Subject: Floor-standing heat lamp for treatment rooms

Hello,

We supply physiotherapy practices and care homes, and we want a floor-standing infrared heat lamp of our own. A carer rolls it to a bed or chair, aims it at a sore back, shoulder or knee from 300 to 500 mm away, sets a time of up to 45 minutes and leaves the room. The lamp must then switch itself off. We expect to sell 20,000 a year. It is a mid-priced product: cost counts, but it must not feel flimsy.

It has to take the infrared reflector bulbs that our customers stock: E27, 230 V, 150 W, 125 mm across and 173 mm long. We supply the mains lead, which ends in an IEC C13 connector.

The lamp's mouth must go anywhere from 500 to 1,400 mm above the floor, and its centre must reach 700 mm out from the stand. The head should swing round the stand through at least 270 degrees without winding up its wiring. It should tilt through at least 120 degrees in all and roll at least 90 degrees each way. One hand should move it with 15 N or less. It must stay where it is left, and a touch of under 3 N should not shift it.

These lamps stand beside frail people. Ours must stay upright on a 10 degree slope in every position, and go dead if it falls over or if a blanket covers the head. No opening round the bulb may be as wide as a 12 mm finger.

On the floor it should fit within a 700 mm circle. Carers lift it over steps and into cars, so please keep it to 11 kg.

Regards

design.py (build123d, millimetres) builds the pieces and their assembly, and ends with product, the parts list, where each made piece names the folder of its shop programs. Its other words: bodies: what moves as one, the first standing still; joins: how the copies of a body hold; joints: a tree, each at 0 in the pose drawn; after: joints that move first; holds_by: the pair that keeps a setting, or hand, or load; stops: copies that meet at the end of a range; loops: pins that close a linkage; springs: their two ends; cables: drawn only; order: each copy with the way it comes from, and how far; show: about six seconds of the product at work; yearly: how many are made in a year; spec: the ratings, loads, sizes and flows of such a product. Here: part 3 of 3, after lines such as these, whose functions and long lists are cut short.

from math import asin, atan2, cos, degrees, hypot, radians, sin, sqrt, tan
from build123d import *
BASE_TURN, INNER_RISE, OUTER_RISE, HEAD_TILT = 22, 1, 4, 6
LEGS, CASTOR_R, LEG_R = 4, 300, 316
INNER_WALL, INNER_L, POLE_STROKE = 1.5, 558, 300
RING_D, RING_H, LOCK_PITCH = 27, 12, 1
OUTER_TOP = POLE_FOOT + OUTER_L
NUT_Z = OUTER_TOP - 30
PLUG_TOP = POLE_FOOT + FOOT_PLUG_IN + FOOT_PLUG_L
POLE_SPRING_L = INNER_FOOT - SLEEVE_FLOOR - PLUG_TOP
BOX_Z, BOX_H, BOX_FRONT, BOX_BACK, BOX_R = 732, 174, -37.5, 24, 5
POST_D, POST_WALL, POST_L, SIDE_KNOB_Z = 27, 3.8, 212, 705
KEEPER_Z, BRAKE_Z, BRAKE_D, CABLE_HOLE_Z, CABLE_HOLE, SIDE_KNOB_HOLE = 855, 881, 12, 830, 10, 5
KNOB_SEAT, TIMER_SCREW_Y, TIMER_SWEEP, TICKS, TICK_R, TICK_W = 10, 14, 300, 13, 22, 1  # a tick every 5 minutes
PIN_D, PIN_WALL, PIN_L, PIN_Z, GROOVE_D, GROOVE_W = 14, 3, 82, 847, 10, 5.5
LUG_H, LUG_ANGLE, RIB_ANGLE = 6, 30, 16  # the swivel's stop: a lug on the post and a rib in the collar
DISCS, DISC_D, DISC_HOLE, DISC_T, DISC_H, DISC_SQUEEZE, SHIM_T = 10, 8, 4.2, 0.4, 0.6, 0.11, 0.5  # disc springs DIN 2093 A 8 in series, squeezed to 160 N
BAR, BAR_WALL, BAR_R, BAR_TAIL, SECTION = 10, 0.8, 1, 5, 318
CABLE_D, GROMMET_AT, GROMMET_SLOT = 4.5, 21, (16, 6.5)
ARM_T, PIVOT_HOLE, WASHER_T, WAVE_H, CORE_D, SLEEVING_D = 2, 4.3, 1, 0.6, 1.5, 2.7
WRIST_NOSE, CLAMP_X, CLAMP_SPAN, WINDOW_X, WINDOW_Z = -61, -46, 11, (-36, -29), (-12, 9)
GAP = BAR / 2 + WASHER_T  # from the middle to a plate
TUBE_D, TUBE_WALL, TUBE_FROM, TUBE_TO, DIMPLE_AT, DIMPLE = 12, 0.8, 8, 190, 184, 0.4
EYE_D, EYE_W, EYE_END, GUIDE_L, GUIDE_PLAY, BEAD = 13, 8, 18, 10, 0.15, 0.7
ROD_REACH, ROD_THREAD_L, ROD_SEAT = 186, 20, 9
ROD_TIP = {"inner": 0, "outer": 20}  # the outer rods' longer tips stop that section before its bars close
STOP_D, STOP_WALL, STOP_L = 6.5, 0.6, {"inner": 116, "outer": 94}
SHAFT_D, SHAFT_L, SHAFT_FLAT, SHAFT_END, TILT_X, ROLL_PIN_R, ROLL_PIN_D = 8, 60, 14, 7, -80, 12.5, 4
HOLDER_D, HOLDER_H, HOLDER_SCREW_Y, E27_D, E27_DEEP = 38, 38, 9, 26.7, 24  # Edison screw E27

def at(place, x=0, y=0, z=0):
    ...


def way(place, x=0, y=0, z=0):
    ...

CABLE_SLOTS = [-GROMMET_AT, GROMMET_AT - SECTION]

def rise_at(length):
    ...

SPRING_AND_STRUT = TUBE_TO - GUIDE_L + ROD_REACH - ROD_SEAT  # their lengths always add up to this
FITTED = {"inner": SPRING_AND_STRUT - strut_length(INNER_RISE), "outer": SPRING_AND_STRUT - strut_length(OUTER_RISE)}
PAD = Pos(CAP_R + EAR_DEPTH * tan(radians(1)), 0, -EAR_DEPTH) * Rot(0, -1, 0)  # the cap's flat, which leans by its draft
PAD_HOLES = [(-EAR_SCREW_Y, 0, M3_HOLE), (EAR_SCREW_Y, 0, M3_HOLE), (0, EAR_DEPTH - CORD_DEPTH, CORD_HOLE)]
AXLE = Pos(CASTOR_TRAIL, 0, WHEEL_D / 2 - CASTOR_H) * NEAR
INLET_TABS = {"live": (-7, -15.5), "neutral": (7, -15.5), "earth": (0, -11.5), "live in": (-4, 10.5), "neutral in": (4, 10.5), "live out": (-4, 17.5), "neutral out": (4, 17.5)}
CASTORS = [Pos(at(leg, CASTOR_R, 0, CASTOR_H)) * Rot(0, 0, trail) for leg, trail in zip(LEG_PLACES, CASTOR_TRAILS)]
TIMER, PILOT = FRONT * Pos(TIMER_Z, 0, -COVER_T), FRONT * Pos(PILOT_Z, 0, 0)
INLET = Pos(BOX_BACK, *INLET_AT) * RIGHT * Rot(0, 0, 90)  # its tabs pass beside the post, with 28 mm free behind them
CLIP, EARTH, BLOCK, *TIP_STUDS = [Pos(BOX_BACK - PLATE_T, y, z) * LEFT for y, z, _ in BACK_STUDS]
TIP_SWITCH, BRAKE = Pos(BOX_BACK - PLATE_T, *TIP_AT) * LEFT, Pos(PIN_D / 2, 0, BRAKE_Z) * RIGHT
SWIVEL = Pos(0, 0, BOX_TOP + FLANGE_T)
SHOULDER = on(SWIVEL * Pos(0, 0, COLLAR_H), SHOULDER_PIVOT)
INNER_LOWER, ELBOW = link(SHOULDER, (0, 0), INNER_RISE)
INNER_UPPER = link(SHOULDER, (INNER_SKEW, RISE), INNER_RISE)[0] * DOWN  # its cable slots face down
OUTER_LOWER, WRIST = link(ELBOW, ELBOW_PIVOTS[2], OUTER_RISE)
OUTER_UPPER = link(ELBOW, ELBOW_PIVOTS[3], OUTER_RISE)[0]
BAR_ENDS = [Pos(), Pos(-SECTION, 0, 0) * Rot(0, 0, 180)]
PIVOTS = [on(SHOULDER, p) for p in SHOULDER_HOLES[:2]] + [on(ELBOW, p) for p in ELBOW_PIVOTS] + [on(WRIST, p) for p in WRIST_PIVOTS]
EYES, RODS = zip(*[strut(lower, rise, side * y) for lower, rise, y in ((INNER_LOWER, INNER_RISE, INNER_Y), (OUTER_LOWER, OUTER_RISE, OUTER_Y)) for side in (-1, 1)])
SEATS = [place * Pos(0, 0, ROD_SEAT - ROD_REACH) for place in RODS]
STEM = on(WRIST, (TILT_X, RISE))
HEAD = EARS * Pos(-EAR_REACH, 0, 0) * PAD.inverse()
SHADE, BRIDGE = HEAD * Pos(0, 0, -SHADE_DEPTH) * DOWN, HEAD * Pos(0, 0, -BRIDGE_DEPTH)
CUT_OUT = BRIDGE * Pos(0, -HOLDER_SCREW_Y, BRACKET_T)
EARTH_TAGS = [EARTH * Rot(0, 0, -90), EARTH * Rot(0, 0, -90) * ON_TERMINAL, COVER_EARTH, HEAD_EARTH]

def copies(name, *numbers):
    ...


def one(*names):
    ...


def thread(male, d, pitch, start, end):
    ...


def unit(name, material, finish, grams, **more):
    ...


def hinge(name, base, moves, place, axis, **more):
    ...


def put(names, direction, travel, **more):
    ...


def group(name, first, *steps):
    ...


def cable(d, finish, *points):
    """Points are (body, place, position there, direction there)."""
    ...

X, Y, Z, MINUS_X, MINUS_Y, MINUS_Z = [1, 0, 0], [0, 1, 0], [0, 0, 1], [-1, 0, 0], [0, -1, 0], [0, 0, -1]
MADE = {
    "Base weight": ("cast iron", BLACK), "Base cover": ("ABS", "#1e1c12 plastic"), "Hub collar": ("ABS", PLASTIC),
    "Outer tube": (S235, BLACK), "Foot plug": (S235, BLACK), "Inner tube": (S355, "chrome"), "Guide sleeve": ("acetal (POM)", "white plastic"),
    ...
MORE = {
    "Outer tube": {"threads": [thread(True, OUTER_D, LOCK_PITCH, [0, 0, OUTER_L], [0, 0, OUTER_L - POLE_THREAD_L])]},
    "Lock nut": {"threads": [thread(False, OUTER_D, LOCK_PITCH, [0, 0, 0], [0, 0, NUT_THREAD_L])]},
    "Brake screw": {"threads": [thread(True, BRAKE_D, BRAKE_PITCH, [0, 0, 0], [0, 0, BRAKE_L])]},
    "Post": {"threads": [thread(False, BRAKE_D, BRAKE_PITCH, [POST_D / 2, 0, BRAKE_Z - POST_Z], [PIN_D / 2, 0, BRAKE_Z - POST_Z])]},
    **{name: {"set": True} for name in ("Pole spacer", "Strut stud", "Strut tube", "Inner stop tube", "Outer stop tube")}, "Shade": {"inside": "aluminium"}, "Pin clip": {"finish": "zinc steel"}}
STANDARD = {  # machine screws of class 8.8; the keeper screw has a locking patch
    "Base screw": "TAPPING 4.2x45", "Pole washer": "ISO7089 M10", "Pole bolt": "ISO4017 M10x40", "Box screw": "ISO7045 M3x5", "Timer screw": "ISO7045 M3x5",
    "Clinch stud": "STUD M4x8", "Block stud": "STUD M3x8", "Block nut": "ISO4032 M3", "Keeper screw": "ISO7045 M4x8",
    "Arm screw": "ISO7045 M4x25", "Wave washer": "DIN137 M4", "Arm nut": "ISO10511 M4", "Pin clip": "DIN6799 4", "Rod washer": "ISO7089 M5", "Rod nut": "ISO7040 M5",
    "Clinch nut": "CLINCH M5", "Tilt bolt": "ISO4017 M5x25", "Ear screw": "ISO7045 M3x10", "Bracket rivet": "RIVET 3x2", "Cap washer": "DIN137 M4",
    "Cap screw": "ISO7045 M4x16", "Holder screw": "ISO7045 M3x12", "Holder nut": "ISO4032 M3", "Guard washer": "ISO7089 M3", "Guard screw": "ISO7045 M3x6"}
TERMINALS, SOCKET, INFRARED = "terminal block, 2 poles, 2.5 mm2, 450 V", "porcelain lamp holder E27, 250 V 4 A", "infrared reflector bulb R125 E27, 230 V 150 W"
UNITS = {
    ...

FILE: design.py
    "Bulb cap": unit(INFRARED, "brass", "nickel", 8, threads=[thread(True, E27_D, 3.63, [0, 0, -5], [0, 0, -24])]), "Bulb glass": unit(INFRARED, "glass", "red glass", 110)}

# Ends of travel, degrees
SWIVEL_END = 180 - (LUG_ANGLE + RIB_ANGLE) / 2
INNER_ENDS = [rise_at(SPRING_AND_STRUT - STOP_L["inner"]) - INNER_RISE, rise_at(ROD_REACH + EYE_END) - INNER_RISE]
OUTER_ENDS = [rise_at(SPRING_AND_STRUT - STOP_L["outer"]) - OUTER_RISE, rise_at(ROD_REACH + ROD_TIP["outer"] + EYE_END) - OUTER_RISE]
ROLL_END = 90 + degrees(atan2(WINDOW_Z[1], GAP + ARM_T) - asin(ROLL_PIN_D / 2 / hypot(WINDOW_Z[1], GAP + ARM_T)))
TILT_ENDS = [-47, 119]
DISC_STACK = copies("Disc spring", *range(1, DISCS + 1))
STRUTS = [(n, "inner", "shoulder") for n in (1, 2)] + [(n, "outer", "elbow") for n in (3, 4)]


def strut_inside(n, section):
    return f"{section.title()} spring-{2 - n % 2}", f"{section.title()} stop tube-{2 - n % 2}"


def rod_name(n, section):
    return f"{section.title()} strut rod-{2 - n % 2}"


def far_washers(*numbers):
    return copies("Friction washer", *[len(PIVOTS) + n for n in numbers])


def washers(n):
    return copies("Friction washer", n) + far_washers(n)

def bolted(*numbers):
    """The screws, wave washers and nuts at these places of the arm, with the two washers of those that are pivots."""
    return copies("Arm screw", *numbers) + copies("Wave washer", *numbers) + copies("Arm nut", *numbers) + [name for n in numbers if n <= len(PIVOTS) for name in washers(n)]


def bolt_up(*numbers):
    return [put(copies("Arm screw", *numbers), MINUS_Y, 25), put(copies("Wave washer", *numbers), Y, 10), put(copies("Arm nut", *numbers), Y, 10)]


def within(body, *points):
    return [(body, *p) for p in points]


def core(finish, *points):
    return cable(CORE_D, finish, *within("column", *points))


def from_tab(name):
    """A core leaves an inlet's tab in an insulated push-on receptacle."""
    return [(INLET, (*INLET_TABS[name], z), MINUS_Z) for z in (-32, -44)]


def to_tab(name):
    return [(place, p, Z) for place, p, _ in from_tab(name)[::-1]]


def through_bar(body, place):
    first, last = CABLE_SLOTS
    return within(body, (place, (first, 0, BAR / 2), (-1, 0, -0.6)), (place, (first - 16, 0, 0), MINUS_X), (place, (last + 16, 0, 0), MINUS_X), (place, (last, 0, BAR / 2), (-1, 0, 0.7)))


LIVE, NEUTRAL, GROUND = "brown plastic", "blue plastic", "green plastic"
WORLD, BOX, CORD, SHEATH_END = Pos(), Pos(0, 0, BOX_Z), HEAD * PAD * Pos(0, *PAD_HOLES[2][:2]), CLIP * Pos(-10, 10, CABLE_D / 2 + 1.2)

ARM_ROUTE = [
    ("column", SHEATH_END, (0, 0, 0), X), ("column", SHEATH_END, (17, 0, 0), X),
    ("column", WORLD, (0, -POST_D / 2 - 3, CABLE_HOLE_Z), Y), ("column", WORLD, (0, -7, CABLE_HOLE_Z), Y), ("column", WORLD, (0, 0, PIN_Z - 4), Z), ("shoulder", WORLD, (0, 0, PIN_Z + PIN_L), Z),
    ("shoulder", SHOULDER, (13, 0, 22), (-1, 0, 1)), *through_bar("inner upper", INNER_UPPER),
    ("elbow", ELBOW, (12, 0, 21), MINUS_X), ("elbow", ELBOW, (-1, 0, 34), Z), ("elbow", ELBOW, (-21, 0, 53), MINUS_X),  # a loop full enough to stay slack with both sections lowered
    *through_bar("outer upper", OUTER_UPPER), ("wrist", WRIST, (2, -5, 50), (0.3, -1, 0.2)), ("wrist", WRIST, (15, -14, 15), MINUS_Z), ("wrist", WRIST, (2, -14, -23), MINUS_X),
    ("wrist", WRIST, (-48, -6, 9), (-1, 0.2, 0.6)), ("head", CORD, (7, 0, 0), MINUS_X), ("head", CORD, (-4.5, 0, 0), MINUS_X)]


def earth(n, direction):
    return EARTH_TAGS[n - 1], (9, 0, 1.7), (direction, 0, 0)


def from_block(y):
    return within("column", (BLOCK, (-5, y, 5), MINUS_X), (BLOCK, (-14, y, 12), Z), (BLOCK, (5, y, 18), X))


HEAD_LIVE = within("head", (BRIDGE, (21.5, 0, -2), Z), (CUT_OUT, (-6, -4, 8), MINUS_X), (CUT_OUT, (-17.5, -1.5, 2), X))
HEAD_NEUTRAL = within("head", (BRIDGE, (21.5, -3, 0), Z), (BRIDGE, (0, -14, 7), MINUS_X), (BRIDGE, (-13.5, 0, 2), MINUS_Z), (BRIDGE, (-13.5, 0, -5), MINUS_Z))
HOLDER_LIVE = within("head", (CUT_OUT, (-17.5, 1.5, 2), MINUS_X), (BRIDGE, (0, -3, 10), X), (BRIDGE, (13.5, 0, 2), MINUS_Z), (BRIDGE, (13.5, 0, -5), MINUS_Z))
CABLES = [
    # Luminaire cable inside: the next three cores, 0.5 mm2 in FEP, in a silicone sheath. The sheath is unbroken from the box to the cap, so the arm is double insulated.
    cable(CABLE_D, "black rubber", *ARM_ROUTE),
    cable(CORE_D, LIVE, *from_block(-8.5), *ARM_ROUTE, *HEAD_LIVE),
    cable(CORE_D, NEUTRAL, *from_block(8.5), *ARM_ROUTE, *HEAD_NEUTRAL),
    cable(CORE_D, GROUND, *within("column", earth(1, 1), (BOX, (18, -8, 58), MINUS_Y)), *ARM_ROUTE,
          *within("head", (BRIDGE, (21.5, 3, 0), Z), (BRIDGE, (0, 17, 7), MINUS_X), earth(4, -1))),
    cable(CORE_D, LIVE, *HOLDER_LIVE),
    # Silicone-glass sleeving, 0.6 thick, 2.5 kV, 200 C, on every live and neutral lead in the cap, from the sheath to its terminal: the second insulation against the ears' screws
    *[cable(SLEEVING_D, "white rubber", *lead) for lead in (ARM_ROUTE[-1:] + HEAD_LIVE, ARM_ROUTE[-1:] + HEAD_NEUTRAL, HOLDER_LIVE)],
    *[core(finish, *from_tab(pole), *to_tab(f"{pole} in")) for finish, pole in ((LIVE, "live"), (NEUTRAL, "neutral"))],
    core(GROUND, *from_tab("earth"), (BOX, (-18, 28, 92), (1, 0, -0.4)), (BOX, (12, 26, 89), X), earth(2, -1)),
    core(GROUND, earth(3, 1), (BOX, (10, 38, 88), MINUS_Y), earth(2, -1)),
    core(LIVE, *from_tab("live out"), (BOX, (-30, 40, 110), MINUS_Z), (BOX, (-24, 38, 45), MINUS_Z), (TIP_SWITCH, (0, 5, 34), MINUS_Z), (TIP_SWITCH, (0, 5, 24), MINUS_Z)),
    core(LIVE, (TIP_SWITCH, (0, -5, 24), Z), (BOX, (-11, 29, 50), Z), (BOX, (-20, 22, 88), MINUS_Y), (TIMER, (32, 12, -12), MINUS_X)),
    core(LIVE, (TIMER, (32, -12, -12), X), (BOX, (-5, -35, 72), MINUS_Z), (BLOCK, (5, -8.5, 5), MINUS_X)),
    core(NEUTRAL, *from_tab("neutral out"), (BOX, (-28, 10, 142), MINUS_Y), (BOX, (-18, -20, 116), MINUS_Z), (BOX, (0, -24, 77), MINUS_Z), (BLOCK, (5, 8.5, 5), MINUS_X)),
    core(LIVE, (PILOT, (0, -1.5, -18), MINUS_Z), (TIMER, (32, -12, -12), MINUS_X)),
    core(NEUTRAL, (PILOT, (0, 1.5, -18), MINUS_Z), (BOX, (-24, 10, 110), Z), *to_tab("neutral out"))]

HEAD_UP, HEAD_DOWN, PAD_OUT, PAD_IN = way(HEAD, z=1), way(HEAD, z=-1), way(CORD, x=1), way(CORD, x=-1)
# The holder is wired before it is riveted in. A draw wire, laid as the arm is built, pulls the cable's free end from the finished head through bars, pin and post to the block; it is clipped and wired before the box is shut.
ORDER = [
    group("outer tube", "Outer tube-1", put("Foot plug-1", MINUS_Z, 20)),
    group("box", "Box body-1", put("Post-1", Z, 220), put(copies("Clinch stud", 1, 2) + copies("Block stud", 1, 2, 3), X, 12), put("Post pin-1", MINUS_Y, 30), put("Post grommet-1", MINUS_Y, 8),
          put(one("Terminal block") + copies("Terminal clamp", 1, 2), MINUS_X, 70), put("Tip-over switch-1", MINUS_X, 70),
          put(copies("Block nut", 1, 2, 3), MINUS_X, 70), put(one("Mains inlet", "Switch rocker"), X, 40), put("Swivel bush-1", Z, 65)),
    group("shoulder", "Shoulder-1", put("Swivel pin-1", MINUS_Z, 30), put("Strut stud-1", MINUS_Y, 5), put("Strut stud-2", Y, 5), put("Swivel collar-1", MINUS_Z, 75)),
    group("stem", "Head stem-1", put("Roll bush-1", X, 40), put("Roll pin-1", MINUS_Z, 25)),
    *[group(f"strut {n}", rod_name(n, section), *[put(name, way(EYES[n - 1], z=-1), 200) for name in (
        f"Strut guide-{n}", *strut_inside(n, section)[::-1], f"Rod washer-{n}", f"Rod nut-{n}", f"Strut tube-{n}", f"Strut eye-{n}")]) for n, section, _ in STRUTS],
    *[group(f"upper bar {n}", f"Upper bar-{n}", put(copies("Grommet", 2 * n - 1, 2 * n), way(place, z=1), 6),
            *[put(f"Bar plug-{k}", way(place * end, x=1), 12) for k, end in enumerate(BAR_ENDS, 2 * n - 1)]) for n, place in ((1, INNER_UPPER), (2, OUTER_UPPER))],
    group("arm", "@shoulder", put(["Lower bar-1", "@upper bar 1"], MINUS_X, 30), put(washers(1), MINUS_X, 30), put(washers(2), Z, 15), *bolt_up(1, 2),
          put(far_washers(3, 4), Y, 5), put("Elbow plate-2", Y, 5), put(far_washers(5, 6) + one("Tie sleeve"), MINUS_Y, 20),
          put(["Lower bar-2", "@upper bar 2"], MINUS_Y, 15), put(copies("Friction washer", 3, 4, 5, 6), MINUS_Y, 5), put("Elbow plate-1", MINUS_Y, 5), *bolt_up(3, 4, 5, 6, 9),
          put(far_washers(7, 8), Y, 5), put(copies("Friction washer", 7, 8), MINUS_Y, 5), put("Far wrist plate-1", Y, 5), put("@stem", MINUS_Y, 20),
          put("Near wrist plate-1", MINUS_Y, 8), *bolt_up(7, 8, 10, 11),
          put(["Short spacer-1", *copies("Long spacer", 1, 3)], MINUS_Y, 5), put(["Short spacer-2", *copies("Long spacer", 2, 4)], Y, 5), put(["@strut 1", "@strut 3"], MINUS_Y, 15), put(["@strut 2", "@strut 4"], Y, 15),
          put(copies("Short cross pin", 1, 2) + one("Long cross pin"), MINUS_Y, 50), put(copies("Pin clip", 1, 2, 3, 4, 5), MINUS_X, 10)),
    group("holder", "Holder bracket-1", put("Clinch stud-4", HEAD_DOWN, 10), put("Earth terminal-4", HEAD_UP, 10), put("Stud nut-4", HEAD_UP, 10),
          put(one("Lamp holder", "Holder shell", "Holder contact"), HEAD_DOWN, 30), put(copies("Holder screw", 1, 2), HEAD_DOWN, 45),
          put("Thermal cut-out-1", HEAD_UP, 10), put(copies("Holder washer", 1, 2), HEAD_UP, 10), put(copies("Holder nut", 1, 2), HEAD_UP, 10)),
    group("shade", "Shade-1", put(copies("Guard nut", 1, 2, 3), HEAD_UP, 5), put("@holder", HEAD_DOWN, 230), put(copies("Bracket rivet", 1, 2), HEAD_UP, 10)),
    group("guard", "Guard-1", put(copies("Guard spoke", 1, 2, 3), HEAD_DOWN, 5)),
    group("near ear", "Head ear-1", put("Clinch nut-1", MINUS_Y, 5)),
    group("lever", "Tilt lever-1", put("Tilt bolt-1", Y, 32)),
    group("head", "Cap-1", put(["@near ear", "Head ear-2"], PAD_OUT, 30), put(copies("Ear washer", 1, 2), PAD_OUT, 25), put(copies("Ear screw", 1, 2), PAD_OUT, 25), put(copies("Ear nut", 1, 2), PAD_IN, 8),
          put("Strain relief-1", PAD_OUT, 8), put("Cage-1", HEAD_DOWN, 10), put("@shade", HEAD_DOWN, 230), put(copies("Cap washer", 1, 2, 3, 4), HEAD_UP, 45),
          put(copies("Cap screw", 1, 2, 3, 4), HEAD_UP, 45), put(copies("Cap nut", 1, 2, 3, 4), HEAD_DOWN, 200)),
    group("brake", "Brake screw-1", *[put(name, MINUS_X, 12) for name in DISC_STACK[::-1] + one("Brake shim", "Brake tip")]),
    group("knob", "Timer knob-1", put("Knob spring-1", X, 20)),
    group("cover", "Box cover-1", put("Clinch stud-3", Y, 12), put("Earth terminal-3", MINUS_Y, 12), put("Stud nut-3", MINUS_Y, 12),
          put(one("Timer", "Timer shaft"), X, 70), put(copies("Timer screw", 1, 2), MINUS_X, 12), put("Indicator lamp-1", MINUS_X, 22)),
    group("inner tube", "Inner tube-1", put("Guide sleeve-1", MINUS_Z, 50), put("Guide pin-1", MINUS_Y, 25), put("Pole spacer-1", Z, 520)),
    group("pole", "@outer tube", put("Pole spring-1", Z, 545), put("@inner tube", Z, 460), put("Collet-1", Z, 130), put("Lock nut-1", Z, 150), put("Buffer ring-1", Z, 90), put("Hub collar-1", MINUS_Z, 140)),
    {"put": ["Base weight-1"]}, put("Base cover-1", Z, 110), put(copies("Base screw", 1, 2, 3, 4), MINUS_Z, 50),
    *[put([f"Castor stem-{n}", f"Castor hood-{n}", *copies("Castor wheel", 2 * n - 1, 2 * n)], MINUS_Z, 30) for n in range(1, LEGS + 1)],
    put("@pole", Z, 110), put("Pole washer-1", MINUS_Z, 5), put("Pole lock washer-1", MINUS_Z, 5), put("Pole bolt-1", MINUS_Z, 45), put("@box", Z, 70), put(one("Side knob screw", "Side knob head"), X, 25),
    put("@arm", Z, 70), put("Keeper screw-1", MINUS_X, 45), put("@brake", X, 20),
    put("Tilt washer-1", MINUS_Y, 5), put("Tilt washer-2", Y, 5), put("@head", MINUS_X, 20), put("@lever", Y, 16),
    put(one("Cable clip", "Earth terminal"), MINUS_X, 70), put("Earth terminal-2", MINUS_X, 70), put(copies("Stud nut", 1, 2), MINUS_X, 70),
    put("@cover", MINUS_X, 70), put(copies("Box screw", 1, 2, 3, 4), Y, 12), put(copies("Back screw", 1, 2), X, 12), put("@knob", MINUS_X, 20),
    put(one("Bulb cap", "Bulb glass"), HEAD_DOWN, 210), put("@guard", HEAD_DOWN, 15), put(copies("Guard washer", 1, 2, 3), HEAD_DOWN, 15), put(copies("Guard screw", 1, 2, 3), HEAD_DOWN, 20)]

product = {
    "name": "Infrared heat therapy lamp",
    "yearly": 20000,
    "pieces": {**{name: {"folder": name.lower().replace(" ", "_"), "material": material, "finish": finish, **MORE.get(name, {})} for name, (material, finish) in MADE.items()},
               **{name: {"bought": standard, **MORE.get(name, {})} for name, standard in STANDARD.items()}, **UNITS},
    "bodies": {
        "frame": ["Base weight-1"],
        **{f"castor {n}": [f"Castor hood-{n}"] for n in range(1, LEGS + 1)},
        **{f"wheel {n}": [f"Castor wheel-{n}"] for n in range(1, 2 * LEGS + 1)},
        "lock nut": ["Lock nut-1"],
        "column": one("Inner tube", "Guide sleeve", "Guide pin", "Pole spacer", "Buffer ring", "Post", "Post pin", "Post grommet", "Side knob screw", "Side knob head", "Box body", "Box cover", "Timer",
                      "Indicator lamp", "Mains inlet", "Tip-over switch", "Terminal block", "Cable clip", "Swivel bush", "Keeper screw", "Brake screw", "Brake shim", "Brake tip") + copies("Box screw", 1, 2, 3, 4)
        + DISC_STACK + copies("Back screw", 1, 2) + copies("Timer screw", 1, 2) + copies("Terminal clamp", 1, 2) + [f"{name}-{n}" for name in ("Clinch stud", "Stud nut", "Earth terminal", "Block stud", "Block nut") for n in (1, 2, 3)],
        "knob": one("Timer shaft", "Timer knob", "Knob spring"),
        "rocker": ["Switch rocker-1"],
        "shoulder": one("Shoulder", "Swivel pin", "Swivel collar") + bolted(1, 2) + copies("Strut stud", 1, 2) + copies("Pin clip", 1, 2),
        "inner lower": ["Lower bar-1", "Short cross pin-1", "Pin clip-3"] + copies("Short spacer", 1, 2),
        "inner upper": ["Upper bar-1", "Grommet-1", "Grommet-2", "Bar plug-1", "Bar plug-2"],
        "elbow": copies("Elbow plate", 1, 2) + ["Tie sleeve-1", "Short cross pin-2", "Pin clip-4"] + bolted(3, 4, 5, 6, 9) + copies("Long spacer", 1, 2),
        "outer lower": ["Lower bar-2", "Long cross pin-1", "Pin clip-5"] + copies("Long spacer", 3, 4),
        "outer upper": ["Upper bar-2", "Grommet-3", "Grommet-4", "Bar plug-3", "Bar plug-4"],
        "wrist": one("Near wrist plate", "Far wrist plate") + bolted(7, 8, 10, 11),
        **{f"strut {n}": [f"Strut {part}-{n}" for part in ("tube", "eye", "guide")] + [strut_inside(n, section)[0]] for n, section, _ in STRUTS},
        **{f"rod {n}": [rod_name(n, section), f"Rod washer-{n}", f"Rod nut-{n}", strut_inside(n, section)[1]] for n, section, _ in STRUTS},
        "stem": one("Head stem", "Roll bush", "Roll pin") + copies("Tilt washer", 1, 2),
        "head": one("Cap", "Clinch nut", "Tilt lever", "Tilt bolt", "Strain relief", "Cage", "Shade", "Holder bracket", "Lamp holder", "Holder shell", "Holder contact",
                    "Thermal cut-out", "Bulb cap", "Bulb glass", "Guard") + ["Clinch stud-4", "Stud nut-4", "Earth terminal-4"]
        + [f"Cap {name}-{n}" for name in ("screw", "washer", "nut") for n in (1, 2, 3, 4)] + [f"Guard {name}-{n}" for name in ("spoke", "screw", "washer", "nut") for n in (1, 2, 3)]
        + [f"{name}-{n}" for name in ("Head ear", "Ear screw", "Ear washer", "Ear nut", "Bracket rivet", "Holder screw", "Holder washer", "Holder nut") for n in (1, 2)]},
    "joins": [
        ["Foot plug-1", "Outer tube-1", "weld"], ["Post-1", "Box body-1", "weld"], ["Swivel pin-1", "Shoulder-1", "weld"],  # TIG, before coating
        *[[spoke, "Guard-1", "weld"] for spoke in copies("Guard spoke", 1, 2, 3)],  # resistance welded at every crossing
        ["Hub collar-1", "Base cover-1", "rests"], ["Guide pin-1", "Inner tube-1", "press"], ["Pole spacer-1", "Inner tube-1", "crimp"],
        ["Buffer ring-1", "Inner tube-1", "press"],  # the ring is stretched on
        ["Post pin-1", "Post-1", "press"], ["Knob spring-1", "Timer knob-1", "press"], ["Knob spring-1", "Timer shaft-1", "clamp"],
        *[[stud, "Box body-1", "press"] for stud in copies("Block stud", 1, 2, 3)],
        *[[f"Clinch stud-{n}", sheet, "press"] for n, sheet in enumerate(one("Box body", "Box body", "Box cover", "Holder bracket"), 1)],
        ["Mains inlet-1", "Box body-1", "snap"], ["Indicator lamp-1", "Box cover-1", "snap"], ["Strain relief-1", "Cap-1", "snap"], ["Post grommet-1", "Post-1", "snap"],
        *[[f"Grommet-{n}", f"Upper bar-{(n + 1) // 2}", "snap"] for n in (1, 2, 3, 4)],
        *[[stud, "Shoulder-1", "stake"] for stud in copies("Strut stud", 1, 2)],
        *[[f"Strut tube-{n}", f"Strut {part}-{n}", "crimp"] for n, _, _ in STRUTS for part in ("eye", "guide")],  # the spring holds the guide against the rolled lip
        *[[strut_inside(n, section)[1], rod_name(n, section), "crimp"] for n, section, _ in STRUTS],
        ["Roll pin-1", "Head stem-1", "press"], ["Clinch nut-1", "Head ear-1", "press"], *[[nut, "Shade-1", "press"] for nut in copies("Guard nut", 1, 2, 3)]],  # these nuts and the studs are clinched
    "joints": [
        *[hinge(f"castor {n}", "frame", f"castor {n}", place, Z) for n, place in enumerate(CASTORS, 1)],
        *[hinge(f"wheel {2 * n - k}", f"castor {n}", f"wheel {2 * n - k}", place * AXLE, way(place, y=1)) for n, place in enumerate(CASTORS, 1) for k in (1, 0)],
        {"name": "lock", "type": "screw", "on": "frame", "moves": "lock nut", "at": [0, 0, NUT_Z], "axis": Z, "pitch": LOCK_PITCH, "range": [0, 360]},  # with the pole raised it can be screwed further
        {"name": "height", "type": "slide", "on": "frame", "moves": "column", "at": [0, 0, OUTER_TOP], "axis": Z, "range": [0, POLE_STROKE], "after": {"lock": 360},
         "holds_by": ["Collet-1", "Inner tube-1"]},  # unlocked, the round tube can also be turned
        hinge("timer", "column", "knob", TIMER, X, range=[0, TIMER_SWEEP]),
        hinge("switch", "column", "rocker", INLET * Pos(0, 14, 2), way(INLET, y=1), range=[0, 18]),
        hinge("swivel", "column", "shoulder", SWIVEL, Z, range=[-SWIVEL_END, SWIVEL_END], holds_by=["Brake tip-1", "Swivel pin-1"]),
        hinge("inner", "shoulder", "inner lower", PIVOTS[0], Y, range=INNER_ENDS, holds_by=["Friction washer-1", "Lower bar-1"]),
        hinge("inner upper", "shoulder", "inner upper", PIVOTS[1], Y),  # the hinges without a range, here and below, follow the loops
        hinge("elbow", "inner lower", "elbow", PIVOTS[2], Y),
        hinge("outer", "elbow", "outer lower", PIVOTS[4], Y, range=OUTER_ENDS, holds_by=["Friction washer-5", "Lower bar-2"]),
        hinge("outer upper", "elbow", "outer upper", PIVOTS[5], Y),
        hinge("wrist", "outer lower", "wrist", PIVOTS[6], Y),
        *[hinge(f"strut {n}", f"{section} lower", f"strut {n}", EYES[n - 1], Y) for n, section, _ in STRUTS],
        *[{"name": f"rod {n}", "type": "slide", "on": f"strut {n}", "moves": f"rod {n}", "at": at(EYES[n - 1], z=TUBE_TO), "axis": way(EYES[n - 1], z=1)} for n, _, _ in STRUTS],
        hinge("roll", "wrist", "stem", STEM, X, range=[-ROLL_END, ROLL_END], holds_by=["Roll bush-1", "Near wrist plate-1"]),
        hinge("tilt", "stem", "head", STEM, Y, range=TILT_ENDS, holds_by=["Tilt washer-1", "Head ear-1"])],
    "loops": [
        {"between": ["inner upper", "elbow"], "at": at(PIVOTS[3]), "axis": Y}, {"between": ["outer upper", "wrist"], "at": at(PIVOTS[7]), "axis": Y},
        *[{"between": [f"rod {n}", plate], "at": at(RODS[n - 1]), "axis": Y} for n, _, plate in STRUTS]],

    "stops": [{"joint": joint, "at": end, "between": pair} for joint, end, pair in (
        ("lock", 0, ["Lock nut-1", "Collet-1"]), ("lock", 360, ["Lock nut-1", "Buffer ring-1"]),
        ("height", 0, ["Buffer ring-1", "Lock nut-1"]), ("height", POLE_STROKE, ["Pole spacer-1", "Collet-1"]),
        *[("swivel", side * SWIVEL_END, ["Swivel collar-1", "Post-1"]) for side in (-1, 1)],
        ("inner", INNER_ENDS[0], ["Inner stop tube-1", "Strut guide-1"]), ("inner", INNER_ENDS[1], ["Inner strut rod-1", "Strut eye-1"]),
        ("outer", OUTER_ENDS[0], ["Outer stop tube-1", "Strut guide-3"]), ("outer", OUTER_ENDS[1], ["Outer strut rod-1", "Strut eye-3"]),
        ("roll", -ROLL_END, ["Roll pin-1", "Near wrist plate-1"]), ("roll", ROLL_END, ["Roll pin-1", "Far wrist plate-1"]),
        ("tilt", TILT_ENDS[0], ["Cage-1", "Near wrist plate-1"]), ("tilt", TILT_ENDS[1], ["Cap-1", "Roll bush-1"]))],
    "springs": [{"copy": strut_inside(n, section)[0], "from": [f"rod {n}", at(SEATS[n - 1])], "to": [f"strut {n}", at(SEATS[n - 1], z=FITTED[section])]} for n, section, _ in STRUTS]
    + [{"copy": "Pole spring-1", "from": ["frame", [0, 0, PLUG_TOP]], "to": ["column", [0, 0, PLUG_TOP + POLE_SPRING_L]]}],
    "cables": CABLES,

    "order": ORDER,
    "show": [{"move": {"lock": 360}, "seconds": 0.4}, {"move": {"height": 180}, "seconds": 0.9}, {"move": {"lock": 0}, "seconds": 0.4},
             {"move": {"inner": 45, "outer": -35, "swivel": 25}, "seconds": 1.5}, {"move": {"tilt": 25, "roll": -35}, "seconds": 0.8},
             {"move": {"switch": 18, "timer": 200}, "seconds": 0.6}, {"light": True, "seconds": 0.5}, {"move": {"timer": 60, "inner": 25}, "seconds": 1.4}],
    "spec": {"volts": 230, "watts": 150, "hot": {"Bulb glass-1": 220}, "size": [None, None, 1000], "grams": 10700},
}
